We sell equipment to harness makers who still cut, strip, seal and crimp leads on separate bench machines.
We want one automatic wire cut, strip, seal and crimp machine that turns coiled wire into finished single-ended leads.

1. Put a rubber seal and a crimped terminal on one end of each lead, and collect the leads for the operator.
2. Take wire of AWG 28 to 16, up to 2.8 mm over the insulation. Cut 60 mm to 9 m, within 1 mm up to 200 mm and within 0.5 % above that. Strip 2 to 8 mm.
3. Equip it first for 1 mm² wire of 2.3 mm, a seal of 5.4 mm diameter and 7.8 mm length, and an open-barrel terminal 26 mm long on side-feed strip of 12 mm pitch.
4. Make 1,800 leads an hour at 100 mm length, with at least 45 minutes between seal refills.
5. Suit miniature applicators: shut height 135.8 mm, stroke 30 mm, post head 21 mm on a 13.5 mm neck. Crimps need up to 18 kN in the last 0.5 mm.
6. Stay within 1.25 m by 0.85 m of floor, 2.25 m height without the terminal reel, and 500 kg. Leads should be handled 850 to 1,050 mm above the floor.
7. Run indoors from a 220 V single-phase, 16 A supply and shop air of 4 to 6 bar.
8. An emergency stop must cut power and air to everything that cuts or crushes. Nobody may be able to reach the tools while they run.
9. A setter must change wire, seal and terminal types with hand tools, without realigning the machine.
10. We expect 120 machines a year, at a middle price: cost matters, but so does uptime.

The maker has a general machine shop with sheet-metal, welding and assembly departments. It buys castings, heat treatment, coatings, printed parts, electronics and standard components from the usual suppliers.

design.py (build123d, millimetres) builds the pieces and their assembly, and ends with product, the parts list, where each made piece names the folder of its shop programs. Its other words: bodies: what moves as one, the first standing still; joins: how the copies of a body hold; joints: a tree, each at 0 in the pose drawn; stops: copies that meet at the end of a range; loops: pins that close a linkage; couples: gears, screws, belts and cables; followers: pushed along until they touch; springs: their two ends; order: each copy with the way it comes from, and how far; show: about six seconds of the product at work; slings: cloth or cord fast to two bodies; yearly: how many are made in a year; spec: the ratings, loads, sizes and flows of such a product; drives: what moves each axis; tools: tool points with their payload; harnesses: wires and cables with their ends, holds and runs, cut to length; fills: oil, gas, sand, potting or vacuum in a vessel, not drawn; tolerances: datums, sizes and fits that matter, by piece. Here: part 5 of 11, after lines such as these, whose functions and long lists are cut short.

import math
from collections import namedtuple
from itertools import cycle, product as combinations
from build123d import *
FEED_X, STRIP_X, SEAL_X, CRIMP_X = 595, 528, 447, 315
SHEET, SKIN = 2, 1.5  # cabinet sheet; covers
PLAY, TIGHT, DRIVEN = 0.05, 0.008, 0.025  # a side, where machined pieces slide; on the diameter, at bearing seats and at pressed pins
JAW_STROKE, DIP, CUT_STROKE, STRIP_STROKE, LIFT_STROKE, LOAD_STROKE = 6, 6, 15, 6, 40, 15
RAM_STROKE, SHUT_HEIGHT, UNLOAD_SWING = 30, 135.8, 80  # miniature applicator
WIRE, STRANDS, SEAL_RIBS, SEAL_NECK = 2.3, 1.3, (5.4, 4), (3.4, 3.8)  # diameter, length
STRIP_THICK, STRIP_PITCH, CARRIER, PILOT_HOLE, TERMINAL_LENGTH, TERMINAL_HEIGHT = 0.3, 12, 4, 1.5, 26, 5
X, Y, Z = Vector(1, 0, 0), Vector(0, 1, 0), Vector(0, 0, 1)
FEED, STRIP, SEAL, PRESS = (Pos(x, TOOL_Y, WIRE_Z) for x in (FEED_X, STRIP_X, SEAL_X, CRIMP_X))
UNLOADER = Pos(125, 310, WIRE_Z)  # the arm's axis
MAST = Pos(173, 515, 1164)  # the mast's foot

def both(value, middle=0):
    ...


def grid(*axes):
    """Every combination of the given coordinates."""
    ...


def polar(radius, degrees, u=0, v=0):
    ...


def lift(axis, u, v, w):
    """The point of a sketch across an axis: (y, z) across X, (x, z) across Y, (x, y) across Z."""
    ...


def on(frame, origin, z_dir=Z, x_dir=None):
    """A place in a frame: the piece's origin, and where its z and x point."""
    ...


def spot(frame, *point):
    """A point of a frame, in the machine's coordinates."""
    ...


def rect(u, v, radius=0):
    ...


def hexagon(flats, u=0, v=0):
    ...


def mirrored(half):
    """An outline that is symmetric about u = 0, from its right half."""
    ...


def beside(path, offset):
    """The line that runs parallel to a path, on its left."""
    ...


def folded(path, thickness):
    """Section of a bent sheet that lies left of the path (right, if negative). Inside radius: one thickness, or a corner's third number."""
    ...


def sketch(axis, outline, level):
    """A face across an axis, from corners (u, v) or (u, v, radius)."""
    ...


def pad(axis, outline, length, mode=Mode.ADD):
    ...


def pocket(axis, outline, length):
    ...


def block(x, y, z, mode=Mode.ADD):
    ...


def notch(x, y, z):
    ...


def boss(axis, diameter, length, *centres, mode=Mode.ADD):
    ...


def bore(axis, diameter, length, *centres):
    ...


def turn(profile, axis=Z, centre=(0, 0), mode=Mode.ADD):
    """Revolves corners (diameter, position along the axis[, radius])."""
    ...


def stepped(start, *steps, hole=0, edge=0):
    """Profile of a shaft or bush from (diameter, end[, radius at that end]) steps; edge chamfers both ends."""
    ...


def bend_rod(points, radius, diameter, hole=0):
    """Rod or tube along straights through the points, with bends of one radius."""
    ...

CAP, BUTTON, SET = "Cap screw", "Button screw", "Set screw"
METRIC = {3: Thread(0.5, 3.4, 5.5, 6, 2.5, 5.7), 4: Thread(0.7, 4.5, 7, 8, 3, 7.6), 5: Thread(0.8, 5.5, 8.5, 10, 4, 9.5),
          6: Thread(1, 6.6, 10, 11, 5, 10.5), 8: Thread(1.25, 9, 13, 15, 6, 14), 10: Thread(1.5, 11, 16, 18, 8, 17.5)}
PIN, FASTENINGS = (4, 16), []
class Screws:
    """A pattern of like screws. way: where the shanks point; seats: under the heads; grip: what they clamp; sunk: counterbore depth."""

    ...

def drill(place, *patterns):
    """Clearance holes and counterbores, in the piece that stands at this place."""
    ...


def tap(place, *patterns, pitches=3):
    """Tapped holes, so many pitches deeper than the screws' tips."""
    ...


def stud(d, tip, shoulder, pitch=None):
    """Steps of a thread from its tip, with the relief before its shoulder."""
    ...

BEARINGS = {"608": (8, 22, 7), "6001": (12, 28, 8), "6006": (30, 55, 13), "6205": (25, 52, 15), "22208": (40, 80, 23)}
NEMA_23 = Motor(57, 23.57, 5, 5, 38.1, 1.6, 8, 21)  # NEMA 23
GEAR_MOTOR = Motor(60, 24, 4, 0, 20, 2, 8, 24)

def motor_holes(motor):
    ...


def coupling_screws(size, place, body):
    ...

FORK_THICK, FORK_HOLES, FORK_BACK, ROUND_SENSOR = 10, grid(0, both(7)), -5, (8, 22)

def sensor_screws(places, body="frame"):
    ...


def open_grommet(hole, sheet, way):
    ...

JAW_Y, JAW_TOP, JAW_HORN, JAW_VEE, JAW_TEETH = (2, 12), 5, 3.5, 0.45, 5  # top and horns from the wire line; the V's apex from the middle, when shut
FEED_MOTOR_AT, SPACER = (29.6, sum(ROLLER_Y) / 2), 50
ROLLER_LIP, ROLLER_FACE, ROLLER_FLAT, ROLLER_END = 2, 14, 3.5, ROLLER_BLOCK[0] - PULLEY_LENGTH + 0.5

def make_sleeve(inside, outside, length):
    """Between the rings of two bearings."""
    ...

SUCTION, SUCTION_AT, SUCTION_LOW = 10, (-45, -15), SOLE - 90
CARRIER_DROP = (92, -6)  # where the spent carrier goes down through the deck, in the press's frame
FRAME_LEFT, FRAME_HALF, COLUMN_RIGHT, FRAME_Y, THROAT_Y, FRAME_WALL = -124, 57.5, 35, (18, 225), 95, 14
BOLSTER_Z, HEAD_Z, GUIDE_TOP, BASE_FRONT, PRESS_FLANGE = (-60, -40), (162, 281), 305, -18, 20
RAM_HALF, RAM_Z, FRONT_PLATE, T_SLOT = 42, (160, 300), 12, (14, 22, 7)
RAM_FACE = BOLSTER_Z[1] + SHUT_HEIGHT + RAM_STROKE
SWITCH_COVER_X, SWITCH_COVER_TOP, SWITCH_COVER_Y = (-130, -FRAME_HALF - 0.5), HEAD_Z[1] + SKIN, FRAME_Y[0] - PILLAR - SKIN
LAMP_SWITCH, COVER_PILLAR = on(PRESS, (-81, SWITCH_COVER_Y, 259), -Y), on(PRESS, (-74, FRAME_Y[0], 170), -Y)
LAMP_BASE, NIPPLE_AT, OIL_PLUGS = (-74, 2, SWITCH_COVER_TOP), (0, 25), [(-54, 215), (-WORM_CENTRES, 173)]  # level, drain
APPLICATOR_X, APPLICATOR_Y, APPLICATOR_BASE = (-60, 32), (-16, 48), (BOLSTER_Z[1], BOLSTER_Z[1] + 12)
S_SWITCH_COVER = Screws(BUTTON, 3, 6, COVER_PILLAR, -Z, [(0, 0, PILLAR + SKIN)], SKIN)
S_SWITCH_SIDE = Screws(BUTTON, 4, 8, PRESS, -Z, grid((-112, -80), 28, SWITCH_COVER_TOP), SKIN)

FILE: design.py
def make_switch_cover():
    (left, right), front, top, bend = SWITCH_COVER_X, SWITCH_COVER_Y, SWITCH_COVER_TOP, 2 * SKIN
    with BuildPart() as part:
        pad(X, folded([(front, HEAD_Z[0]), (front, top), (38, top)], -SKIN), (left + bend, right))
        pad(Z, folded([(left + 10, front), (left, front), (left, FRAME_Y[0] + 10)], -SKIN), (HEAD_Z[0], top - bend))
        x, _, z = spot(PRESS.inverse() * LAMP_SWITCH, 0, 0, 0)
        notch(both(6, x), both(SKIN, front), both(8.5, z))
        bore(Z, 8, both(SKIN, top), LAMP_BASE[:2])
        drill(PRESS, S_SWITCH_COVER, S_SWITCH_SIDE)
    return part.part


def make_grease_nipple():
    with BuildPart() as part:
        turn([(0, -5), (6, -5), (6, 0), (5, 4), (4.5, 9), (6.5, 11), (4, 15), (0, 15)])
        pad(Z, hexagon(7), (0, 4))
    return part.part


def make_flush_nipple():
    with BuildPart() as part:
        turn([(0, -5), (5, -5), (6, -4.5), (6, 0), (0, 0)])
        pad(Z, hexagon(7), (0, 3))
        turn([(0, 1), (5, 3), (0, 3)], mode=Mode.SUBTRACT)
    return part.part


def make_oil_plug():
    with BuildPart() as part:
        turn(stepped(-8, (9.73, 0), (14, 3), edge=0.5))
        pocket(Z, hexagon(5), (-2, 3))
    return part.part


def make_oil_breather():
    with BuildPart() as part:
        turn([(0, -8), (8.7, -8), (9.73, -7.5), (9.73, 0), (11, 0), (11, 11, 2), (0, 11)])
        pad(Z, hexagon(13), (0, 4))
        bore(Z, 4, (-8, 7))
        bore(X, 2, 12, (0, 6))
    return part.part


LAMP_WAY = [(*LAMP_BASE[:2], 296), (-64, -18, 338), (-5, -70, 362), (55, -82, 348), (88, -81, 318), (93, -80, 290)]
LAMP_HEAD = (LAMP_WAY[-1], (76, -88, 222))
LAMP_FRAME = Location(Plane(LAMP_HEAD[0], z_dir=Vector(LAMP_HEAD[1]) - Vector(LAMP_HEAD[0]), x_dir=(Vector(LAMP_HEAD[1]) - Vector(LAMP_HEAD[0])).cross(X)))
LAMP_BUTTON = on(LAMP_FRAME, (12.5, 0, 36), X)


def make_work_lamp():
    top, end = (Vector(p) for p in LAMP_HEAD)
    with BuildPart() as part:
        neck = Edge.make_spline([Vector(p) for p in LAMP_WAY], [Z, (end - top).normalized()], scale=False)
        sweep(Face(Wire.make_circle(3.5, Plane(LAMP_WAY[0]))), neck)
        turn(stepped(LAMP_BASE[2] - 8, (8, LAMP_BASE[2]), (13, LAMP_WAY[0][2] + 0.5)), Z, LAMP_BASE[:2])
        section = sketch(Y, [(0, -2), (5, -2), (5, 14), (10, 18), (12.5, 56), (12.5, 74), (10.5, 74), (10.5, 70), (0, 70)], 0)
        revolve(LAMP_FRAME * section, Axis(top, end - top))
        with Locations(LAMP_BUTTON):
            Cylinder(7, 6, align=(Align.CENTER, Align.CENTER, Align.MAX))
            Cylinder(5, 6)
    return part.part


# ---------------------------------------------------------------- applicator
TOOL_RAM_X, TOOL_RAM_Y, TOOL_RAM_Z, TOOL_GUIDE_Z, DIAL = 13, (-10, 20), (37, 96), (35, 65), (44, 6)
# Anvil, body, tool ram and punches are located in turn by slot, dowels and ground faces: 0.04 in all, where the punches clear the anvil by 0.05
TOOL_WALL, TOOL_PLAY, TOOL_FIT, TOOL_BAND, ANVIL_SLOT, BODY_DOWELS = TOOL_RAM_Y[1] + 0.1, 0.015, 0.01, 0.01, (14, APPLICATOR_BASE[1] - 3), grid((-50, 22), 39)
# The insulation punch stands 0.5 behind the shear, with 0.05 of play. A spacer parts the punches where the insulation ends and the terminal's floor rises
ANVIL_FACE, ANVIL_STEP, PUNCH_Y, PUNCH_WIDTH, PUNCH_TOP, PUNCH_ROUND = -4, 0.7, ((-3.5, -0.5), (1, 4)), 12, 70, 2.8
# Seal barrel, then conductor barrel. The first shuts to 3.5 x 3.2 inside, round the neck of 3.4; the second stands higher, so that the strands lie straight
ANVIL_WIDTHS, ANVIL_RISES, CRIMP_HEIGHTS = (SEAL_NECK[0] + 2 * STRIP_THICK, 2), (0, (SEAL_NECK[0] - STRANDS) / 2), (3.8, 1.4)
ANVIL_TOP = STRIP_Z = -DIP - SEAL_NECK[0] / 2 - STRIP_THICK  # the track and the anvil's front are level; the dipped seal's neck lies on the terminal's floor
CARRIER_Y, PILOT_Y = ANVIL_FACE - CARRIER, ANVIL_FACE - CARRIER / 2
STRIP_GUIDE_Y, STRIP_GUIDE_THICK, TRACK_BACK, TRACK_WING = (ANVIL_FACE + TERMINAL_LENGTH + 0.15, 28), 4, 12, (-80, 41)  # the strip has 0.15 between ledge and guide
# The cam, which is changed with the pitch, draws the pawl back 13.3 for a pitch of 12. The spring feeds on the upstroke, once the jaws have lifted the crimped lead
# clear, until the lever's stop screw meets the body: this screw centres the terminal on the anvil
FEED_PIVOT, NOSE_AT, NOSE, CAM_RISE, FEED_Y, PAWL_PIN, SPRING_EYE = (-48, 54), (-24, 28), 8, 8, (11.5, 19.5), (-41.5, 6), (-48, 70)
CAM_RAMP, GUIDE_LEFT, LEVER_HALF, FEED_STOP_Z, PAWL_TOOTH, PAWL_GROOVE = (30, 46), -38, 6, 38.5, 1, (2, 0.4)
PAWL_TIP = (math.sqrt(PILOT_HOLE ** 2 - PAWL_TOOTH ** 2) / 2 - 2 * STRIP_PITCH, STRIP_Z - PAWL_GROOVE[1])  # in the second pilot hole from the anvil
PAWL_BACK = [polar(4, 55, *PAWL_PIN), (PAWL_TIP[0], PAWL_TIP[1] + 3.5)]
PAWL_Y, SPRING_POST, TRACK_X, TOOL_BODY_X, SPRING_ROD_Y = both(1.5, PILOT_Y), (-143, 26), (-128, -9), (-56, 28), 27
SPRING_ROD_BAR, SPRING_ROD_SHANK = 9, (8, 12)
FEED_PIVOT_PLACE = on(PRESS, (FEED_PIVOT[0], TOOL_WALL, FEED_PIVOT[1]), -Y)
SPRING_ROD = on(PRESS, (TOOL_BODY_X[0], SPRING_ROD_Y, SPRING_POST[1]), -X)
ANCHOR_LENGTH, ANCHOR_NECK, ANCHOR_HEAD = 16, 1.5, 2.5  # grooved pins DIN 1469 C, driven halfway in; the head is measured from the neck's middle
SPRING_ENDS = [(x, face - ANCHOR_LENGTH / 2 + ANCHOR_HEAD, z) for (x, z), face in ((SPRING_POST, SPRING_ROD_Y - SPRING_ROD_BAR / 2), (SPRING_EYE, FEED_Y[0]))]
FEED_SPRING, SPRING_PIN, LEVER_PIVOT, PAWL_BORE = (6, 1, math.dist(*SPRING_ENDS)), 3, 7, 4.5
FEED_SPRING_PLACE = on(PRESS, SPRING_ENDS[0], (Vector(SPRING_ENDS[1]) - Vector(SPRING_ENDS[0])).normalized(), Y)
CUTOFF_Y, CUTOFF_STROKE, CUTOFF_SPARE, CUTOFF_SPRING, SHEAR_GAP = (-12, ANVIL_FACE - 0.02), 2, 1.5, (5, 0.6, 18), 0.02
CUTOFF_HALVES, CUTOFF_STOP, CUTOFF_GUIDE = (8, 5), -17.5, 15  # half of the shear's foot and of its stem; the spring lifts the foot against the guide here
# Crimp heights: the upper dial turns the post in the ram, and so sets both punches; the lower dial is a nut on the post,
# and sets the insulation punch through two pins. Either moves 0.05 from one notch to the next
POST_THREAD, POST_TIP, DIAL_PLAY, DIAL_NOTCH, DIAL_STEPS = (12, 1), TOOL_RAM_Z[1] - 12, 1, 3, 20
DIALS = [PRESS * Pos(0, 0, TOOL_RAM_Z[1] + DIAL_PLAY + k * (DIAL[1] + DIAL_PLAY)) for k in range(2)]  # insulation, conductor
DIAL_NOTCHES, DIAL_FLAT = [polar(DIAL[0] / 2 + 0.9, 360 * k / DIAL_STEPS) for k in range(DIAL_STEPS)], POST_THREAD[0] / 2 - 0.5
DETENT_X, DETENT_Y, DETENT_Z, PLUNGER = 12, (DIAL[0] / 2 + 0.4, 31), (TOOL_RAM_Z[1] - 6, TOOL_RAM_Z[1] + 16), (4, 9, 2.5, 0.8)  # plunger: thread, length, ball, its travel
PLUNGERS = [on(dial, (0, DIAL[0] / 2 + 0.2, DIAL[1] / 2), -Y) for dial in DIALS]
SETTING_PIN, SETTING_PINS, PUNCH_EARS = (3, 28), grid(both(9.5), sum(PUNCH_Y[0]) / 2), (TOOL_RAM_X - 1, PUNCH_TOP - 8, PUNCH_TOP - DIAL_PLAY)
PUNCH_SCREW_Z, PUNCH_BUSH = 50, (6, PUNCH_Y[0][1] - PUNCH_Y[0][0] + PLAY, 10, 1.5)  # the insulation punch slides on the bush: diameter, length, flange and its thickness
PAWL_SPRING = (9.6, 0.8, (PAWL_Y[1] + 0.4, FEED_Y[0] - 0.4))  # mean diameter, wire, coils
PAWL_HOOKS = [tuple((a + b) / 2 for a, b in zip(*beside(PAWL_BACK, 0.38))), (-30, NOSE_AT[1] - NOSE / 2 - 0.38)]
POST_LOCK = on(PRESS, (0, POST_THREAD[0] / 2 + 6, POST_TIP + 3.5), Y)  # takes the play out of the post's thread once the height is set
STRIP_SENSOR_AT, TRACK_LOW = (-98, 3), STRIP_Z - 7.5  # it counts the terminals, and so sees the strip's end
TERMINAL_SENSOR = PRESS * Pos(*STRIP_SENSOR_AT, STRIP_Z - 0.2)
DRAG_Y, DRAG_LEDGE, DRAG_SCREW, DRAG_SPRING = (-19, -4.5), 0.2, (5, 12, 4, 6), (7.5, 0.7, 12 - SKIN)  # screw: shoulder and its length, thread and its length
DRAG_SCREWS = [PRESS * Pos(x, -13.5, STRIP_Z + DRAG_LEDGE) for x in (-112, -84)]
S_DIAL = Screws(SET, 3, 6, DIALS[1], Y, [(0, -DIAL_FLAT - 6, DIAL[1] / 2)], body="ram")
S_TOOL_BODY = Screws(CAP, 5, 16, PRESS, Z, grid((-40, 12), 33, APPLICATOR_BASE[0] + 6), 6, 6)
S_KEEPER = Screws(CAP, 4, 16, PRESS, Y, grid(both(21), TOOL_RAM_Y[0] - 6, (41, 59)), 6)
S_PUNCH = Screws(CAP, 4, 16, PRESS, Y, [(0, PUNCH_Y[0][1] - PUNCH_BUSH[1] - PUNCH_BUSH[3], PUNCH_SCREW_Z)], PUNCH_BUSH[1] + PUNCH_BUSH[3] + PUNCH_Y[1][1] - PUNCH_Y[0][1], body="ram")
S_CAM = Screws(CAP, 3, 20, PRESS, -X, grid(TOOL_RAM_X - 12, sum(FEED_Y) / 2, (44, 55)), 2 * TOOL_RAM_X - 12, 12, "ram")
S_ANVIL = Screws(CAP, 4, 12, PRESS, -Z, [(0, 13, ANVIL_SLOT[1] + 6)], 6)
S_HOLD_DOWN = Screws(CAP, 4, 16, PRESS, Z, [(15, 12, APPLICATOR_BASE[0] + 5)], 7, 5)
S_FEED_STOP = Screws(CAP, 4, 20, PRESS, X, [(GUIDE_LEFT - 20, sum(FEED_Y) / 2, FEED_STOP_Z)], body="feed lever")
S_TERMINAL_TRACK = Screws(CAP, 4, 16, PRESS, Z, grid((-48, -28), 1, APPLICATOR_BASE[0] + 5), 7, 5)
S_CUTOFF = Screws(CAP, 3, 20, PRESS, -Z, grid(both(14.5), -12.5, APPLICATOR_BASE[1] + CUTOFF_GUIDE), CUTOFF_GUIDE)
S_STRIP_GUIDE = Screws(BUTTON, 4, 8, PRESS, -Z, grid((-114, -88), TRACK_WING[1] - 6, STRIP_Z + STRIP_GUIDE_THICK), STRIP_GUIDE_THICK)


def make_applicator_base():
    with BuildPart() as part:
        block(APPLICATOR_X, APPLICATOR_Y, APPLICATOR_BASE)
        notch(ANVIL_SLOT[0] + 2 * TOOL_FIT, APPLICATOR_Y, (ANVIL_SLOT[1], APPLICATOR_BASE[1]))
        bore(Z, PIN[0] - DRIVEN, APPLICATOR_BASE, *BODY_DOWELS)
        drill(PRESS, S_TOOL_BODY, S_TERMINAL_TRACK, S_HOLD_DOWN)
        tap(PRESS, S_ANVIL, S_CUTOFF)
    return part.part


CAM_ROOM = NOSE_AT[0] + NOSE / 2 - CAM_RISE - 5.5


def make_applicator_body():
    wall, low = TOOL_WALL, APPLICATOR_BASE[1]
    with BuildPart() as part:
        block(TOOL_BODY_X, (wall, 45), (low, TOOL_GUIDE_Z[1]))
        block((GUIDE_LEFT, TOOL_BODY_X[1]), (TOOL_RAM_Y[0], wall), TOOL_GUIDE_Z)
        notch(2 * (TOOL_RAM_X + TOOL_PLAY), (TOOL_RAM_Y[0], wall), TOOL_GUIDE_Z)
        pocket(Z, rect((CAM_ROOM, 0), (FEED_Y[0] - 1, wall), 4.2), TOOL_GUIDE_Z)  # for the cam
        notch(DETENT_X + 2, (wall, 45), (DETENT_Z[0] - RAM_STROKE - 2, TOOL_GUIDE_Z[1]))  # for the ram's detent lug
        notch(TOOL_BODY_X, (wall, STRIP_GUIDE_Y[1] + 1), (STRIP_Z - 1, STRIP_Z + TERMINAL_HEIGHT + DIP + 1))  # for the terminals' noses and their guide
        bore(Y, 5, (wall, wall + 12), FEED_PIVOT)  # M5
        bore(X, SPRING_ROD_SHANK[0], (TOOL_BODY_X[0], TOOL_BODY_X[0] + SPRING_ROD_SHANK[1] + 3), (SPRING_ROD_Y, SPRING_POST[1]))
        bore(Z, PIN[0] + TOOL_FIT, (low, low + PIN[1] / 2 + 2), *BODY_DOWELS)
        tap(PRESS, S_TOOL_BODY, S_KEEPER)
    return part.part


def make_terminal_stripper():
    """Its finger stands 0.5 over the lifted contact, behind the punches, and pushes off a terminal that rises with them."""
    low, under = APPLICATOR_BASE[1], STRIP_Z + DIP + TERMINAL_HEIGHT + 0.5
    with BuildPart() as part:
        pad(Y, [(9, low), (21, low), (21, under + 2), (-3, under + 2), (-3, under), (9, under, 3.2)], (PUNCH_Y[1][1] + 1.5, TOOL_WALL))
        tap(PRESS, S_HOLD_DOWN)
    return part.part


def make_keeper_plate():
    with BuildPart() as part:
        block(56, (TOOL_RAM_Y[0] - 6, TOOL_RAM_Y[0]), TOOL_GUIDE_Z)
        drill(PRESS, S_KEEPER)
    return part.part


def make_tool_ram():
    (front, back), top, (reach, low, _) = TOOL_RAM_Y, TOOL_RAM_Z[1], PUNCH_EARS
    with BuildPart() as part:
        block(2 * TOOL_RAM_X, (front + PLAY, back), TOOL_RAM_Z)
        pad(X, [(back, DETENT_Z[0]), (DETENT_Y[1], DETENT_Z[0]), (DETENT_Y[1], DETENT_Z[1]), (DETENT_Y[0], DETENT_Z[1]), (DETENT_Y[0], top), (back, top)], DETENT_X)
        pocket(Y, rect(PUNCH_WIDTH + 2 * TOOL_FIT, (TOOL_RAM_Z[0] - 5, PUNCH_TOP), PUNCH_ROUND), (front, PUNCH_Y[1][1]))
        notch(2 * TOOL_RAM_X, (front, PUNCH_Y[0][1] + 0.5), (low - DIAL_PLAY, PUNCH_TOP))  # for the insulation punch's ears
        bore(Z, POST_THREAD[0], (POST_TIP - 4, top))  # M12 x 1
        bore(Z, SETTING_PIN[0] + 0.1, (PUNCH_TOP, top), *SETTING_PINS)
        bore(Y, PLUNGER[0], DETENT_Y, *[spot(PRESS.inverse() * plunger, 0, 0, 0)[::2] for plunger in PLUNGERS])  # M4
        bore(Y, 4, (0, back), spot(PRESS.inverse() * POST_LOCK, 0, 0, 0)[::2])  # M4
        tap(PRESS, S_PUNCH)
        drill(PRESS, S_CAM)
    return part.part


POST_COLLAR, POST_HEAD = (TOOL_RAM_Z[1] + 2 * (DIAL_PLAY + DIAL[1]), RAM_FACE - 13), RAM_FACE - T_SLOT[2] + 0.1
POST_SEAT = POST_COLLAR[0] - DIAL[1]


def make_ram_post():
    d, pitch = POST_THREAD
    with BuildPart() as part:
        turn(stepped(POST_TIP, *stud(d, POST_TIP, POST_SEAT, pitch), (d - PLAY, POST_COLLAR[0]), (21, POST_COLLAR[1]), (13.5, POST_HEAD), (21, RAM_FACE), edge=0.5))  # M12 x 1
        notch(d, (-d, -DIAL_FLAT), both(2, POST_SEAT + DIAL[1] / 2))  # for the dial's set screw
    return part.part


def dial_disc():
    turn(stepped(0, (DIAL[0], DIAL[1]), hole=POST_THREAD[0], edge=0.6))
    bore(Z, DIAL_NOTCH, (0, DIAL[1]), *DIAL_NOTCHES)


def make_crimp_dial():
    with BuildPart() as part:
        dial_disc()
        bore(Y, S_DIAL.d, (-DIAL[0] / 2, 0), (0, DIAL[1] / 2))  # M3
        bore(Y, METRIC[S_DIAL.d].clearance, (-DIAL[0] / 2, -DIAL_FLAT - S_DIAL.length - 1), (0, DIAL[1] / 2))
    return part.part


def make_insulation_dial():
    with BuildPart() as part:
        dial_disc()  # its bore is M12 x 1
    return part.part


def make_ball_plunger():
    d, length, ball, travel = PLUNGER
    with BuildPart() as part:
        turn(stepped(-length, (d, 0), edge=0.4))
        with Locations((0, 0, travel - ball / 2)):
            Sphere(ball / 2)
        pocket(Z, hexagon(2), (-length, 2 - length))
    return part.part


def make_punch_bush():
    d, length, flange, thick = PUNCH_BUSH
    with BuildPart() as part:
        turn(stepped(0, (d - PLAY, length), (flange, length + thick), hole=4.2, edge=0.2))
    return part.part


def punch_form(barrel, rolled, head):
    """It shuts over the anvil at the bottom of the stroke; a rolled form has two lobes that curl the barrel into the strands."""
    floor = RAM_STROKE + ANVIL_TOP + ANVIL_RISES[barrel]
    tip, top, width = floor - 5.5, floor + CRIMP_HEIGHTS[barrel], ANVIL_WIDTHS[barrel] + 2 * PLAY
    arch = [(0, top - 0.25 * width), (0.05 * width, top, 0.18 * width), (width / 2, top, 0.22 * width)] if rolled else [(width / 2, top, 0.48 * width)]
    return mirrored([*arch, (width / 2, floor - 0.5), (width / 2 + 1.3, tip), (4.5, tip), (4.5, tip + 8), (PUNCH_WIDTH / 2, tip + 10), *head])


INSULATION_FORM = punch_form(0, False, [(PUNCH_WIDTH / 2, PUNCH_EARS[1], 0.5), PUNCH_EARS[:2], PUNCH_EARS[::2]])
CONDUCTOR_FORM = punch_form(1, True, [(PUNCH_WIDTH / 2, PUNCH_TOP, PUNCH_ROUND)])
BELL_MOUTH, BELL_MOUTH_Z = 2.2, RAM_STROKE + ANVIL_TOP + ANVIL_RISES[1] + CRIMP_HEIGHTS[1] / 2


def make_insulation_punch():
    with BuildPart() as part:
        pad(Y, INSULATION_FORM, PUNCH_Y[0])
        pocket(Y, rect(PUNCH_BUSH[0], both(PUNCH_BUSH[0] / 2 + DIAL_PLAY, PUNCH_SCREW_Z), PUNCH_BUSH[0] / 2), PUNCH_Y[0])
    return part.part


def make_conductor_punch():
    """A countersink on the wire's side leaves the barrel a bell mouth of 0.4."""
    face = PUNCH_Y[1][0]
    with BuildPart() as part:
        pad(Y, CONDUCTOR_FORM, PUNCH_Y[1])
        turn([(0, face), (BELL_MOUTH, face), (0, face + BELL_MOUTH / 2)], Y, (0, BELL_MOUTH_Z), Mode.SUBTRACT)
        drill(PRESS, S_PUNCH)
    return part.part


def make_punch_spacer():
    with BuildPart() as part:
        pad(Y, rect(PUNCH_WIDTH - 0.4, (RAM_STROKE, PUNCH_TOP - 0.5), PUNCH_ROUND), (PUNCH_Y[0][1], PUNCH_Y[1][0]))
        drill(PRESS, S_PUNCH)
    return part.part


def anvil_form(width, rise):
    half, low = ANVIL_SLOT[0] / 2, ANVIL_SLOT[1]
    return mirrored([(half, low), (half, ANVIL_TOP - 11), (width / 2, ANVIL_TOP - 7, 3), (width / 2, ANVIL_TOP + rise)])


def anvil_foot(width):
    """It lies in the base's slot, and its tail butts on the wall that guides the tool ram."""
    low, back = ANVIL_SLOT[1], PUNCH_Y[1][1]
    pad(X, [(back - 1, low), (TOOL_WALL, low), (TOOL_WALL, low + 6), (back, low + 6, 3.2), (back, low + 12), (back - 1, low + 12)], width)


def make_anvil():
    with BuildPart() as part:
        for face, width, rise in zip((ANVIL_FACE, PUNCH_Y[1][1]), ANVIL_WIDTHS, ANVIL_RISES):
            pad(Y, anvil_form(width, rise), (face, ANVIL_STEP))
        anvil_foot(ANVIL_SLOT[0])
        drill(PRESS, S_ANVIL)
    return part.part


CUTOFF_Z, FORK_FLOOR = (APPLICATOR_BASE[1] + CUTOFF_STROKE + CUTOFF_SPARE, JAW_TOP - DIP + CUTOFF_STROKE), CUTOFF_STROKE - DIP - SEAL_RIBS[0] / 2
FORK_ROUND = 3
FORK_APEX = FORK_FLOOR - FORK_ROUND * (math.sqrt(2) - 1)
CUTOFF_FORM = mirrored([(CUTOFF_HALVES[0], CUTOFF_Z[0]), (CUTOFF_HALVES[0], CUTOFF_STOP), (CUTOFF_HALVES[1], CUTOFF_STOP, 0.6), (CUTOFF_HALVES[1], STRIP_Z + 1, 1),
                        (9, STRIP_Z + 5), (9, CUTOFF_Z[1]), (5.5, CUTOFF_Z[1]), (5.5, FORK_APEX + 5.5, 2), (0, FORK_APEX, FORK_ROUND)])  # the seal lies in its fork
CARRIER_SLOT = rect((CARRIER_Y - 0.5, 0), (STRIP_Z - 0.1, STRIP_Z + STRIP_THICK + 0.2), 0.25)  # its roof, 0.8 thick under the fork's middle, is the blade


def make_cutoff_plunger():
    """The depressor pushes it down past the anvil's face, which shears the carrier strip off."""
    with BuildPart() as part:
        pad(Y, CUTOFF_FORM, CUTOFF_Y)
        pocket(X, CARRIER_SLOT, 20)
        bore(Z, CUTOFF_SPRING[0] + 0.5, (CUTOFF_Z[0], ANVIL_SLOT[1] + CUTOFF_SPRING[2]), (0, sum(CUTOFF_Y) / 2))
    return part.part


def make_cutoff_guide():
    low, (foot, stem) = APPLICATOR_BASE[1], (half + PLAY for half in CUTOFF_HALVES)
    top, rest = low + CUTOFF_GUIDE, JAW_TOP - DIP
    with BuildPart() as part:
        block(37, (APPLICATOR_Y[0], CUTOFF_Y[1]), (low, top))
        pad(Y, mirrored([(12, top - 1), (12, top), (9, top, 2.2), (9, rest), (5.5, rest), (5.5, top + 3, 4.2)]), (APPLICATOR_Y[0], CUTOFF_Y[0] - SHEAR_GAP))  # the depressor lands on these posts
        pocket(Y, mirrored([(foot, low), (foot, CUTOFF_STOP), (stem, CUTOFF_STOP, 0.7), (stem, top)]), (CUTOFF_Y[0] - SHEAR_GAP, CUTOFF_Y[1]))
        bore(Y, 3, (CUTOFF_Y[0] - SHEAR_GAP, CUTOFF_Y[1]), *grid(both(foot), CUTOFF_STOP))  # corner reliefs
        drill(PRESS, S_CUTOFF)
    return part.part


def make_feed_cam():
    """A wedge; at the bottom of the stroke its point is still 3 above the terminals."""
    (point, crest), face = CAM_RAMP, NOSE_AT[0] + NOSE / 2 - CAM_RISE
    with BuildPart() as part:
        pad(Y, [(-TOOL_RAM_X, point), (-TOOL_RAM_X, crest + 16), (face, crest + 16), (face, crest, 8), (-TOOL_RAM_X - 4, point)], (FEED_Y[0], TOOL_RAM_Y[1]))
        tap(PRESS, S_CAM)
    return part.part


def make_feed_lever():
    (x, z), (nose_x, nose_z), half = FEED_PIVOT, NOSE_AT, NOSE / 2
    with BuildPart() as part:
        (left, right), (pin_left, pin_right) = both(LEVER_HALF, x), both(5, PAWL_PIN[0])
        pad(Y, [(pin_left, PAWL_PIN[1] - 4, 4), (pin_right, PAWL_PIN[1] - 4, 4), (pin_right, nose_z - half, 3.2), (nose_x, nose_z - half), (nose_x, nose_z + half), (right, nose_z + half, 3.2), (right, z + 3),
                (x + 4, SPRING_EYE[1] + 4, 3), (x - 4, SPRING_EYE[1] + 4, 3), (left, z + 3), (left, nose_z + half)], FEED_Y)
        boss(Y, NOSE, FEED_Y, NOSE_AT)
        bore(Y, LEVER_PIVOT, FEED_Y, FEED_PIVOT)
        bore(Y, 3, FEED_Y, PAWL_PIN)  # M3
        bore(Y, SPRING_PIN, FEED_Y, SPRING_EYE)
        tap(PRESS, S_FEED_STOP)
    return part.part


SCREW_SLOT = (1, 1.2)  # width, depth


def driver_slot(face, way):
    notch(SCREW_SLOT[0], 12, (face, face - way * SCREW_SLOT[1]))


def make_feed_pivot():
    length = TOOL_WALL - FEED_Y[0] + 0.2
    with BuildPart() as part:
        turn(stepped(-9, *stud(5, -9, 0), (LEVER_PIVOT - PLAY, length), (10, length + 3), edge=0.4))  # M5
        driver_slot(length + 3, 1)
    return part.part


def make_pawl_pin():
    head, tip = PAWL_Y[0] - 2.6, FEED_Y[1] - 1
    with BuildPart() as part:
        turn(stepped(tip, *stud(3, tip, FEED_Y[0]), (PAWL_BORE - PLAY, PAWL_Y[0] - 0.1), (7, head), edge=0.3))  # M3
        driver_slot(head, -1)
    return part.part


PAWL_RELIEFS = [rect((PILOT_Y + side * PAWL_TOOTH / 2, PILOT_Y + side * 6), (STRIP_Z - 6, STRIP_Z + 2), 0.8) for side in (-1, 1)]  # they leave the tooth


def make_feed_pawl():
    with BuildPart() as part:
        pad(Y, [polar(4, -119, *PAWL_PIN), PAWL_TIP, *PAWL_BACK[::-1]], PAWL_Y)
        boss(Y, 8, PAWL_Y, PAWL_PIN)
        bore(Y, PAWL_BORE, PAWL_Y, PAWL_PIN)
        for relief in PAWL_RELIEFS:
            pocket(X, relief, (PAWL_PIN[0], 0))
    return part.part


def make_pawl_sleeve():
    return make_sleeve(PAWL_BORE, 8, FEED_Y[0] - PAWL_Y[1] - 0.1)


def make_pawl_spring():
    """Coiled round the sleeve; one leg is hooked over the pawl, the other under the lever's arm."""
    mean, wire, (front, back) = PAWL_SPRING
    legs = ((PAWL_HOOKS[0], front + wire / 2, PAWL_Y[0], -1), (PAWL_HOOKS[1], back - wire / 2, FEED_Y[0] + 5, 1))
    with BuildPart() as part:
        turn(stepped(front, (mean + wire, back), hole=mean - wire), Y, PAWL_PIN)
        for (x, z), y, tip, side in legs:
            toward = math.degrees(math.atan2(z - PAWL_PIN[1], x - PAWL_PIN[0]) + side * math.acos(mean / 2 / math.dist((x, z), PAWL_PIN)))
            bend_rod([lift(Y, *polar(mean / 2, toward, *PAWL_PIN), y), (x, y, z), (x, tip, z)], 0.7, wire - 0.04)
    return part.part


def make_spring_rod():
    with BuildPart() as part:
        turn(stepped(-SPRING_ROD_SHANK[1], (SPRING_ROD_SHANK[0] + DRIVEN, 0), (SPRING_ROD_BAR, TOOL_BODY_X[0] - SPRING_POST[0] + 4), edge=0.5))
        bore(X, SPRING_PIN, SPRING_ROD_BAR + 2, (0, TOOL_BODY_X[0] - SPRING_POST[0]))
    return part.part


def make_anchor_pin():
    """The spring's eye lies in the neck, at z = 0; the ridges beside the grooves of the far half grip the hole."""
    tip, half = ANCHOR_HEAD - ANCHOR_LENGTH, ANCHOR_NECK / 2
    with BuildPart() as part:
        turn(stepped(tip, (SPRING_PIN + 0.08, tip + ANCHOR_LENGTH / 2), (SPRING_PIN, -half), (ANCHOR_NECK, half), (SPRING_PIN, ANCHOR_HEAD), edge=0.3))
    return part.part


def make_feed_spring():
    """Its eyes hang in the pins' necks, at z = 0 and at its length."""
    outside, wire, length = FEED_SPRING
    inset = outside / 2 - wire - ANCHOR_NECK / 2
    with BuildPart() as part:
        turn(stepped(2, (outside, length - 2), hole=outside - 2 * wire))
        for z in (inset, length - inset):
            turn(stepped(-wire / 2, (outside - 0.1, wire / 2), hole=outside - 2 * wire), X, (0, z))
    return part.part


TRACK_END, PAWL_GROOVE_START = -19, -44  # under the carrier the track ends early, as the shear takes the carrier down


def make_terminal_track():
    lead_in, wing, low = [(TRACK_X[0] + 4, STRIP_Z), (TRACK_X[0], STRIP_Z - 1.5), (TRACK_X[0] + 4, TRACK_LOW)], -68, APPLICATOR_BASE[1]
    with BuildPart() as part:
        pad(Y, [*lead_in, (-57, TRACK_LOW, 4.5), (-57, low), (TRACK_END, low), (TRACK_END, STRIP_Z)], (-10, TRACK_BACK))
        pad(Y, [(TRACK_END - 1, low), (TRACK_END, low), (TRACK_END, TRACK_LOW, 4.5), (TRACK_X[1], TRACK_LOW), (TRACK_X[1], STRIP_Z), (TRACK_END - 1, STRIP_Z)], (PUNCH_Y[0][0] + 1, TRACK_BACK))
        pad(Y, [*lead_in, (wing, TRACK_LOW), (wing, STRIP_Z)], (DRAG_Y[0], -10))
        block((-120, wing), (DRAG_Y[0], CARRIER_Y), (STRIP_Z, STRIP_Z + DRAG_LEDGE))  # guides the carrier's edge, and is lower than the carrier is thick
        block((wing, TRACK_END), (-10, CARRIER_Y), (STRIP_Z, STRIP_Z + 1.5))  # past the drag plate the ledge is higher
        pad(Y, [*lead_in, (TRACK_WING[0], TRACK_LOW), (TRACK_WING[0], STRIP_Z)], (TRACK_BACK, TRACK_WING[1]))  # carries the strip guide
        pocket(Z, rect((PAWL_GROOVE_START, 0), both(PAWL_GROOVE[0] / 2, PILOT_Y), PAWL_GROOVE[0] / 2), (PAWL_TIP[1], STRIP_Z))  # for the pawl's tooth
        bore(Z, DRAG_SCREW[2], (TRACK_LOW, 0), *[spot(PRESS.inverse() * screw, 0, 0, 0)[:2] for screw in DRAG_SCREWS])  # M4
        bore(Z, ROUND_SENSOR[0], (TRACK_LOW, 0), STRIP_SENSOR_AT)  # M8 x 1
        tap(PRESS, S_TERMINAL_TRACK, S_STRIP_GUIDE)
    return part.part

def make_strip_guide():
    """The terminals' noses run along it up to the last before the anvil, so the carrier stays at the track's ledge."""
    (start, end), (edge, back), (wing, wide) = TRACK_X, STRIP_GUIDE_Y, TRACK_WING
    with BuildPart() as part:
        pad(Z, [(start, edge + 3), (start + 12, edge, 10), (end, edge), (end, back), (wing, back, 5.5), (wing, wide, 2), (start, wide, 2)], (STRIP_Z, STRIP_Z + STRIP_GUIDE_THICK))
        drill(PRESS, S_STRIP_GUIDE)
    return part.part


CARRIER_WAY, CARRIER_BEND = [(APPLICATOR_X[1] + 2, CARRIER_DROP[1], STRIP_Z - 1), (*CARRIER_DROP, STRIP_Z - 1), (*CARRIER_DROP, SUCTION_LOW - 55)], 45


def make_carrier_tube():
    """It leads the spent carrier strip down to the scrap bin."""
    with BuildPart() as part:
        bend_rod(CARRIER_WAY, CARRIER_BEND, SUCTION, SUCTION - 2)
    return part.part


def make_drag_plate():
    """Two springs press it on the carrier strip, which keeps the strip from going back with the pawl; its bent end lifts it for threading."""
    low = STRIP_Z + DRAG_LEDGE
    with BuildPart() as part:
        pad(Y, folded([(-153, low + 10), (-141, low, 12), (-72, low)], SKIN), DRAG_Y)
        bore(Z, DRAG_SCREW[0] + 0.3, (low, low + SKIN), *[spot(PRESS.inverse() * screw, 0, 0, 0)[:2] for screw in DRAG_SCREWS])
    return part.part


def make_shoulder_screw(shoulder, length, d, threaded_length):
    """Its shoulder stands on z = 0."""
    head = length + 0.8 * shoulder
    with BuildPart() as part:
        turn(stepped(-threaded_length, (d, 0), (shoulder - PLAY, length), (1.8 * shoulder, head), edge=0.4))
        pocket(Z, hexagon(3), (head - 2.5, head))
    return part.part


# ---------------------------------------------------------------- unloader
UNLOAD_PLATE_Z, GUARD_HALF, GUARD_Y, GUARD_TOP, GUARD_CHAMFER = (HEAD_Z[0] - 10, HEAD_Z[0]), 37, (-34, 100), 314, (48, 40)
HUB_Z, UNLOAD_REACH, HANGER_X, CROSS_BAR_Z, PICK_Z = (100, 130), CRIMP_X - UNLOADER.position.X, (138, 165), (55, 70), 19
UNLOAD_MOTOR = on(UNLOADER, (0, 0, UNLOAD_PLATE_Z[1] + SPACER), -Z)
UNLOAD_SEATS, UNLOAD_LIP, UNLOAD_SPIGOT, PUSHER_AT = (134, UNLOAD_PLATE_Z[1] - 3), 2, 36, (151.5, 3)
UNLOAD_SLEEVE, HUB_SLIT, FLAG_Z, SPINDLE_TOP = UNLOAD_SEATS[1] - UNLOAD_SEATS[0] - 2 * BEARINGS["6001"][2], 1.5, (170, 177), 189
UNLOAD_SENSOR = on(UNLOADER, (0, 33, UNLOAD_PLATE_Z[1]), Z, -Y)
SMALL_COUPLING, UNLOAD_COUPLING = (25, 26), UNLOADER * Pos(0, 0, FLAG_Z[1])
UNLOAD_BEARINGS = [UNLOADER * Pos(0, 0, z) for z in (UNLOAD_SEATS[0], UNLOAD_SEATS[1] - 8)]
PICKER = UNLOADER * Pos(UNLOAD_REACH, 0.5, PICK_Z)  # between its fingers' pivots
PICK_FINGERS, PICK_PIVOT = [PICKER * Rot(0, 0, 180), PICKER], 4
HOSE_EXIT, GUARD_WAY, GUARD_WAYS, PICK_PORTS = (37, 222), 16, [(-23, 240), (10, 250), (10, 180)], [on(PICKER, (x, -7.5, 68), -Y) for x in both(6)]
GUARD_CHEEKS = [UNLOADER * Pos(x, 0, 0) for x in both(GUARD_HALF - SKIN / 2)]
POST_X, POST_Y, GUIDE_BAR_Z = (-GUARD_HALF, -17), (GUARD_Y[1], 121), (192, 217)
# the terminal guide, in the unloader's frame
GUIDE_FACE, GUIDE_Y = -107, (26, 141)
GUIDE_LINE = [(-34, 401), (-68, 396, 24), (GUIDE_FACE, 272, 150), (GUIDE_FACE, 116, 150), (-92, 30, 22), (-56, 22)]
TUNNEL_Y, TUNNEL_Z, TUNNEL_DEPTH, GUIDE_SCREWS_Y = (45, 134), (134, 272), 14, (72, 102)
S_UNLOADER = Screws(CAP, 6, 25, UNLOADER, Z, grid((78, 112), (104, 140), UNLOAD_PLATE_Z[0]), 10)
S_UNLOAD_HOUSING = Screws(CAP, 4, 16, UNLOADER, -Z, [(*polar(24, a), UNLOAD_PLATE_Z[1]) for a in (45, 135, 225, 315)], 10)
S_UNLOAD_MOTOR = Screws(CAP, 4, 12, UNLOAD_MOTOR, Z, [(x, y, -NEMA_23.flange) for x, y in motor_holes(NEMA_23)], NEMA_23.flange)
S_HUB = Screws(CAP, 4, 20, UNLOADER, Y, grid(-9.5, -10, both(8.5, sum(HUB_Z) / 2)), 10.5, 4, "unloader")
S_UNLOAD_COUPLING = coupling_screws(SMALL_COUPLING, UNLOAD_COUPLING, "unloader")
S_UNLOAD_SENSOR = sensor_screws(UNLOAD_SENSOR)
S_HOME_FLAG = Screws(SET, 4, 6, UNLOADER, Y, [(0, -10, sum(FLAG_Z) / 2)], body="unloader")
S_ARM_LAP = Screws(CAP, 5, 20, UNLOADER, -Z, grid((45, 75), 0, HUB_Z[1] - 5), 10, 5, "unloader")
S_HANGER = Screws(CAP, 4, 45, UNLOADER, -Z, grid((146, 158), 1.5, HUB_Z[1] - 3), 27, 5, "unloader")
S_CROSS_BAR = Screws(CAP, 4, 12, UNLOADER, Y, grid((144, 159), -11, sum(CROSS_BAR_Z) / 2), 4, 4, "unloader")
S_PICKER = Screws(CAP, 4, 12, UNLOADER, Y, grid(both(7, UNLOAD_REACH), -11, sum(CROSS_BAR_Z) / 2), 4, 4, "unloader")
S_GUARD_FRONT = Screws(BUTTON, 4, 8, UNLOADER, Y, [(0, GUARD_Y[0], sum(UNLOAD_PLATE_Z) / 2 + 0.5)], SKIN)
S_GUARD_SIDE = Screws(BUTTON, 4, 8, UNLOADER, X, [(-GUARD_HALF, 80, sum(UNLOAD_PLATE_Z) / 2 + 0.5)], SKIN)
S_GUIDE_POST = Screws(CAP, 6, 25, UNLOADER, Z, [(sum(POST_X) / 2, sum(POST_Y) / 2, UNLOAD_PLATE_Z[0])], 10)
S_GUIDE_BAR = Screws(CAP, 4, 12, UNLOADER, -Y, grid(sum(POST_X) / 2, POST_Y[1] + 4, both(6.5, sum(GUIDE_BAR_Z) / 2)), 4)
S_GUIDE = Screws(BUTTON, 4, 8, UNLOADER, X, grid(GUIDE_FACE, GUIDE_SCREWS_Y, sum(GUIDE_BAR_Z) / 2), SKIN)


def make_unloader_plate():
    half, front = GUARD_HALF - SKIN, GUARD_Y[0] + SKIN
    with BuildPart() as part:
        pad(Z, [(-half, front, 2), (half, front, 2), (half, GUARD_Y[1] - 7), (124, GUARD_Y[1] - 7), (124, 152), (-10, 152), (-half, POST_Y[1])], UNLOAD_PLATE_Z)
        turn(stepped(UNLOAD_PLATE_Z[0], (UNLOAD_SPIGOT, UNLOAD_SEATS[1]), (24, UNLOAD_PLATE_Z[1])), mode=Mode.SUBTRACT)  # its rim holds the bearings down
        bore(Z, 4, UNLOAD_PLATE_Z, *motor_holes(NEMA_23))  # M4
        drill(UNLOADER, S_UNLOADER, S_UNLOAD_HOUSING, S_GUIDE_POST)
        tap(UNLOADER, S_GUARD_SIDE, S_GUARD_FRONT, S_UNLOAD_SENSOR)
    return part.part


def make_unloader_housing():
    low, top = UNLOAD_SEATS[0] - UNLOAD_LIP, UNLOAD_SEATS[1] - 0.2
    with BuildPart() as part:
        turn(stepped(low, (40, UNLOAD_SEATS[0] + 8), (56, UNLOAD_PLATE_Z[0]), (UNLOAD_SPIGOT - PLAY, top), edge=0.5))
        turn([(0, low), (23, low), (23, UNLOAD_SEATS[0]), (28 - TIGHT, UNLOAD_SEATS[0]), (28 - TIGHT, top - 0.5), (29, top), (0, top)], mode=Mode.SUBTRACT)
        tap(UNLOADER, S_UNLOAD_HOUSING, pitches=9)
    return part.part


def make_unloader_inner_sleeve():
    return make_sleeve(12.2, 16, UNLOAD_SLEEVE)


def make_unloader_outer_sleeve():
    return make_sleeve(24, 27.9, UNLOAD_SLEEVE)


def make_home_flag():
    with BuildPart() as part:
        pad(Z, mirrored([(9, -9, 8.5), (9, 8, 6), (4, 14, 8), (4, 28, 2)]), FLAG_Z)
        notch(18, (17, 28), (FLAG_Z[0], FLAG_Z[0] + 2))  # it passes over the switch
        bore(Z, 8, FLAG_Z)
        bore(Y, S_HOME_FLAG.d, (-9, 0), (0, sum(FLAG_Z) / 2))
    return part.part


def make_unloader_spindle():
    with BuildPart() as part:
        turn(stepped(SPINDLE_TOP, (7.98, FLAG_Z[0]), *stud(12, FLAG_Z[0], UNLOAD_SEATS[1] - 2, 1), (12 + TIGHT, UNLOAD_SEATS[0]), (16, HUB_Z[1]), (11.98, HUB_Z[0]), edge=0.5))  # M12 x 1
    return part.part


def make_arm_hub():
    middle = sum(HUB_Z) / 2
    with BuildPart() as part:
        pad(Z, [(-15, -14), (16, -14), (22, -10, 8), (90, -10), (90, 10), (22, 10, 8), (16, 14), (-15, 14)], HUB_Z)
        notch((22, 90), 28, (HUB_Z[0], middle))
        bore(Z, 12, HUB_Z)
        notch((-15, 0), HUB_SLIT, HUB_Z)
        drill(UNLOADER, S_ARM_LAP, S_HUB)
        tap(UNLOADER, S_HUB, pitches=6)
    return part.part


def make_unloader_arm():
    middle = sum(HUB_Z) / 2
    with BuildPart() as part:
        pad(Y, [(24, HUB_Z[0]), (HANGER_X[1], HUB_Z[0]), (HANGER_X[1], HUB_Z[1] + 2), (HANGER_X[0] + 1, HUB_Z[1] + 2), (HANGER_X[0] + 1, middle), (24, middle)], 20)
        drill(UNLOADER, S_HANGER)
        tap(UNLOADER, S_ARM_LAP, pitches=7)
    return part.part


def make_arm_hanger():
    with BuildPart() as part:
        block(HANGER_X, (-7, 10), (CROSS_BAR_Z[0], HUB_Z[0]))
        bore(Z, 5, (CROSS_BAR_Z[0], CROSS_BAR_Z[0] + 12), PUSHER_AT)  # M5
        bore(Y, 7, (-7, 10), (PUSHER_AT[0], CROSS_BAR_Z[1] + 4))
        tap(UNLOADER, S_HANGER, S_CROSS_BAR)
    return part.part


def make_cross_bar():
    with BuildPart() as part:
        pad(Y, rect((122, UNLOAD_REACH + 16), CROSS_BAR_Z, 2), (-15, -7))
        pocket(Y, rect((126, 137), both(2.25, sum(CROSS_BAR_Z) / 2), 2.25), (-15, -7))
        drill(UNLOADER, S_CROSS_BAR, S_PICKER)
    return part.part


def make_pusher_pin():
    with BuildPart() as part:
        turn(stepped(8, *stud(5, 8, 0), (12, -22), (6, -60), edge=0.5))  # M5
    return part.part


def make_picker():
    """180 degree angular gripper 10."""
    with BuildPart() as part:
        pad(Y, rect(29, (-5, 77), 5), 15)
        notch(29, 8.2, (-5, 4))
        boss(Y, 2.5, 15, *grid(both(PICK_PIVOT), 0))
        bore(Y, 5, (-7.5, -2), *[spot(PICKER.inverse() * port, 0, 0, 0)[::2] for port in PICK_PORTS])  # M5 ports
        bore(Y, 5, 15, *grid(both(7), 31))  # its other pair of mounting holes
        tap(PICKER, S_PICKER, pitches=1)
    return part.part


def make_picker_finger():
    with BuildPart() as part:
        pad(Y, [(PICK_PIVOT, -3.5), (PICK_PIVOT + 25, -3.5), (PICK_PIVOT + 25, -1), (PICK_PIVOT, 3)], 8)
        boss(Y, 7, 8, (PICK_PIVOT, 0))
        bore(Y, 2.6, 8, (PICK_PIVOT, 0))
    return part.part


def guard_line():
    (front, back), (run, rise) = GUARD_Y, GUARD_CHAMFER
    return [(front, UNLOAD_PLATE_Z[0]), (front, GUARD_TOP - rise), (front + run, GUARD_TOP), (back, GUARD_TOP), (back, UNLOAD_PLATE_Z[1])]


def make_unloader_guard():
    with BuildPart() as part:
        pad(X, folded(guard_line(), -SKIN), 2 * (GUARD_HALF - SKIN))
        bore(Y, GUARD_WAY, both(SKIN, GUARD_Y[1]), *GUARD_WAYS)  # for hoses and cables
        drill(UNLOADER, S_GUARD_FRONT)
    return part.part


def make_guard_grommet():
    with BuildPart() as part:
        open_grommet(GUARD_WAY, SKIN, GUARD_WAY - 3)
    return part.part


def guard_cheek():
    line, back = guard_line(), GUARD_Y[1]
    pad(X, [line[0], *[(*p, 2 * SKIN) for p in line[1:4]], line[4], (back - 7.5, UNLOAD_PLATE_Z[1]), (back - 7.5, UNLOAD_PLATE_Z[0])], SKIN)


def make_left_guard_cheek():
    with BuildPart() as part:
        guard_cheek()
        drill(GUARD_CHEEKS[0], S_GUARD_SIDE)
    return part.part


def make_right_guard_cheek():
    with BuildPart() as part:
        guard_cheek()
        bore(X, 14, SKIN, HOSE_EXIT)
    return part.part


def make_guide_post():
    with BuildPart() as part:
        block(POST_X, (POST_Y[0] + 0.3, POST_Y[1]), (UNLOAD_PLATE_Z[1], 226))
        tap(UNLOADER, S_GUIDE_POST, S_GUIDE_BAR)
    return part.part


def make_guide_bar():
    face, back = GUIDE_FACE + SKIN, POST_Y[1] + 4
    with BuildPart() as part:
        pad(Z, folded([(POST_X[1], back), (face, back), (face, 62)], 4), GUIDE_BAR_Z)
        drill(UNLOADER, S_GUIDE_BAR)
        tap(UNLOADER, S_GUIDE)
    return part.part


def make_terminal_guide():
    with BuildPart() as part:
        pad(Y, folded(GUIDE_LINE, SKIN), GUIDE_Y)
        drill(UNLOADER, S_GUIDE)
    return part.part


def make_guide_tunnel():
    outside, (low, top), (front, back), flare, bend = GUIDE_FACE - TUNNEL_DEPTH, TUNNEL_Z, TUNNEL_Y, 9, 2 * SKIN
    with BuildPart() as part:
        pad(Z, folded([(GUIDE_FACE, front), (outside, front), (outside, back), (GUIDE_FACE, back)], -SKIN), (low, top))
        pad(Y, folded([(outside - flare, top + 8), (outside, top + 3), (outside, low - 3), (outside - flare, low - 8)], SKIN), (front + bend, back - bend))
        bore(X, 9, both(SKIN + 1, outside), *grid(GUIDE_SCREWS_Y, sum(GUIDE_BAR_Z) / 2))  # for the key
    return part.part


# ---------------------------------------------------------------- reel mast and paper winder
MAST_TUBE, MAST_ROD, MAST_TUBE_TOP, SOCKET_HEIGHT, SOCKET_BACK = 19, 16, 330, 53, 18
SOCKET_FRONT, SOCKET_Y, SOCKET_ROUND, WINDER_SLIT, SPOOL_WASHER = -13, (-15.5, 13), 4, 2, 1.6
SOCKET_SCREW_Z, ROD_SCREW_Z, SPOOL_SCREW_Z, KNOB_Z = 27, 316, 17, -10
MAST_PLUG, MAST_BEND, MAST_KNEE, MAST_LEAN, SPINDLE_Z, SPINDLE, SPINDLE_Y = MAST_TUBE_TOP - 6, 60, 516, 26.5, 783, 20, (-241, 148)
MAST_WAY = Vector(0, *polar(1, 90 - MAST_LEAN))
MAST_END = Vector(0, 0, MAST_KNEE) + MAST_WAY * ((SPINDLE_Z - MAST_KNEE) / MAST_WAY.Z + 4)
REEL_DISC = on(MAST, (0, -79, SPINDLE_Z), -Y) * Rot(0, 0, -71)  # its x points to the knob
DISC_KNOB = on(REEL_DISC, (SPINDLE / 2, 0, KNOB_Z), X)
WINDER_ARM_Z, WINDER_X, WINDER_Z, WINDER_Y, SPOOL_Y, SPOOL = (450, 460), 236, 496, -30, (-92, -155), 160
WINDER = on(MAST, (WINDER_X, WINDER_Y + 3, WINDER_Z), -Y)
SPOOL_Z = [WINDER_Y + 3 - y for y in SPOOL_Y]
CLUTCH_SPRING = (10.5, 1, 12.4)  # it presses the spool on the clamped washer; the spool slips at 0.05 N m, before the paper tears
SPOOL_PEG = (3, 8)  # diameter, place
CLUTCH_SEAT = SPOOL_Z[0] - ROLLER_LIP - CLUTCH_SPRING[2]
SPOOL_HALVES = [WINDER * Pos(0, 0, z) * Rot(a, 0, 0) for z, a in zip(SPOOL_Z, (0, 180))]
S_SOCKET = Screws(CAP, 5, 20, MAST, X, grid(SOCKET_BACK - 10, both(21), (12, 42)), 10)
S_MAST_TUBE = Screws(SET, 6, 8, MAST, Y, [(0, -MAST_TUBE / 2 - 8, SOCKET_SCREW_Z)], sunk=4)
S_MAST_ROD = Screws(BUTTON, 4, 8, MAST, Y, [(0, -MAST_TUBE / 2, ROD_SCREW_Z)], (MAST_TUBE - MAST_ROD) / 2)
S_WINDER_CLAMP = Screws(CAP, 5, 25, MAST, Y, [(-17, -12.5, sum(WINDER_ARM_Z) / 2)], 13.5)
S_WINDER_BRACKET = Screws(CAP, 4, 12, MAST, Z, grid(both(14, WINDER_X - 2), 0, WINDER_ARM_Z[0] + 1), 9, 1)
S_WINDER_MOTOR = Screws(CAP, 4, 8, WINDER, -Z, [(x, y, 3) for x, y in motor_holes(GEAR_MOTOR)], 3)
S_SPOOL_SHAFT = Screws(SET, 4, 6, WINDER, -X, [(9.5, 0, SPOOL_SCREW_Z)], body="spool")


def make_mast_socket():
    front, back = SOCKET_Y
    with BuildPart() as part:
        block((SOCKET_BACK - 10, SOCKET_BACK), 54, (0, SOCKET_HEIGHT))
        pad(Z, [(SOCKET_BACK, back), (SOCKET_FRONT, back, SOCKET_ROUND), (SOCKET_FRONT, front, SOCKET_ROUND), (SOCKET_BACK, front)], (0, SOCKET_HEIGHT))
        bore(Z, MAST_TUBE + 0.1, (4, SOCKET_HEIGHT))
        drill(MAST, S_SOCKET)
        bore(Y, S_MAST_TUBE.d, (-16, 0), (0, SOCKET_SCREW_Z))
    return part.part


def make_mast_tube():
    with BuildPart() as part:
        turn(stepped(4, (MAST_TUBE, MAST_TUBE_TOP), hole=MAST_ROD + 0.2))
        bore(Y, METRIC[S_MAST_ROD.d].clearance, (-MAST_TUBE, 0), (0, ROD_SCREW_Z))
    return part.part


def make_mast_rod():
    """It runs down through the tube into the socket"""
    with BuildPart() as part:
        bend_rod([(0, 0, MAST_TUBE_TOP - MAST_PLUG), (0, 0, MAST_KNEE), MAST_END], MAST_BEND, MAST_ROD)
        bore(Y, S_MAST_ROD.d, (-MAST_ROD, 3), (0, ROD_SCREW_Z))  # M4
    return part.part


def make_reel_spindle():
    with BuildPart() as part:
        turn(stepped(SPINDLE_Y[0], (SPINDLE, SPINDLE_Y[1]), edge=1.5), Y)
        with Locations(Plane(MAST_END - Z * SPINDLE_Z, z_dir=MAST_WAY)):
            Cylinder(MAST_ROD / 2 + 0.1, 40, align=(Align.CENTER, Align.CENTER, Align.MAX), mode=Mode.SUBTRACT)
    return part.part


def make_reel_disc():
    with BuildPart() as part:
        turn([(SPINDLE + 0.2, -20), (46, -20), (46, 0), (108, 0), (108, 4), (54, 7, 4), (46, 34), (34, 36), (32, 54), (SPINDLE + 0.2, 54)])
        bore(X, 6, (0, 30), (0, KNOB_Z))  # M6
    return part.part


def make_star_knob():
    with BuildPart() as part:
        turn([(0, 0), (6, 0), (6, 46), (14, 46), (16, 54), (38, 57), (38, 64, 2), (0, 66)])
        bore(Z, 12, (54, 67), *[polar(21, 72 * k) for k in range(5)])
    return part.part


def make_winder_arm():
    with BuildPart() as part:
        block((-24, WINDER_X + 22), 25, WINDER_ARM_Z)
        bore(Z, MAST_ROD, WINDER_ARM_Z)
        notch((-24, 0), WINDER_SLIT, WINDER_ARM_Z)
        drill(MAST, S_WINDER_CLAMP, S_WINDER_BRACKET)
        tap(MAST, S_WINDER_CLAMP)
    return part.part


def make_winder_bracket():
    with BuildPart() as part:
        pad(X, folded([(14, WINDER_ARM_Z[1]), (WINDER_Y, WINDER_ARM_Z[1]), (WINDER_Y, WINDER_Z + 36)], -3), both(32, WINDER_X))
        bore(Y, GEAR_MOTOR.spigot + 1, both(4, WINDER_Y), (WINDER_X, WINDER_Z))
        drill(MAST, S_WINDER_MOTOR)
        tap(MAST, S_WINDER_BRACKET)
    return part.part


def make_spool_shaft():
    with BuildPart() as part:
        turn(stepped(SPOOL_Z[1] + 14, *stud(6, SPOOL_Z[1] + 14, SPOOL_Z[1]), (8, CLUTCH_SEAT), (16, 9), edge=0.5))  # M6
        bore(Z, GEAR_MOTOR.shaft, (9, GEAR_MOTOR.reach + 1))
        bore(X, S_SPOOL_SHAFT.d, (0, 8), (0, SPOOL_SCREW_Z))
    return part.part
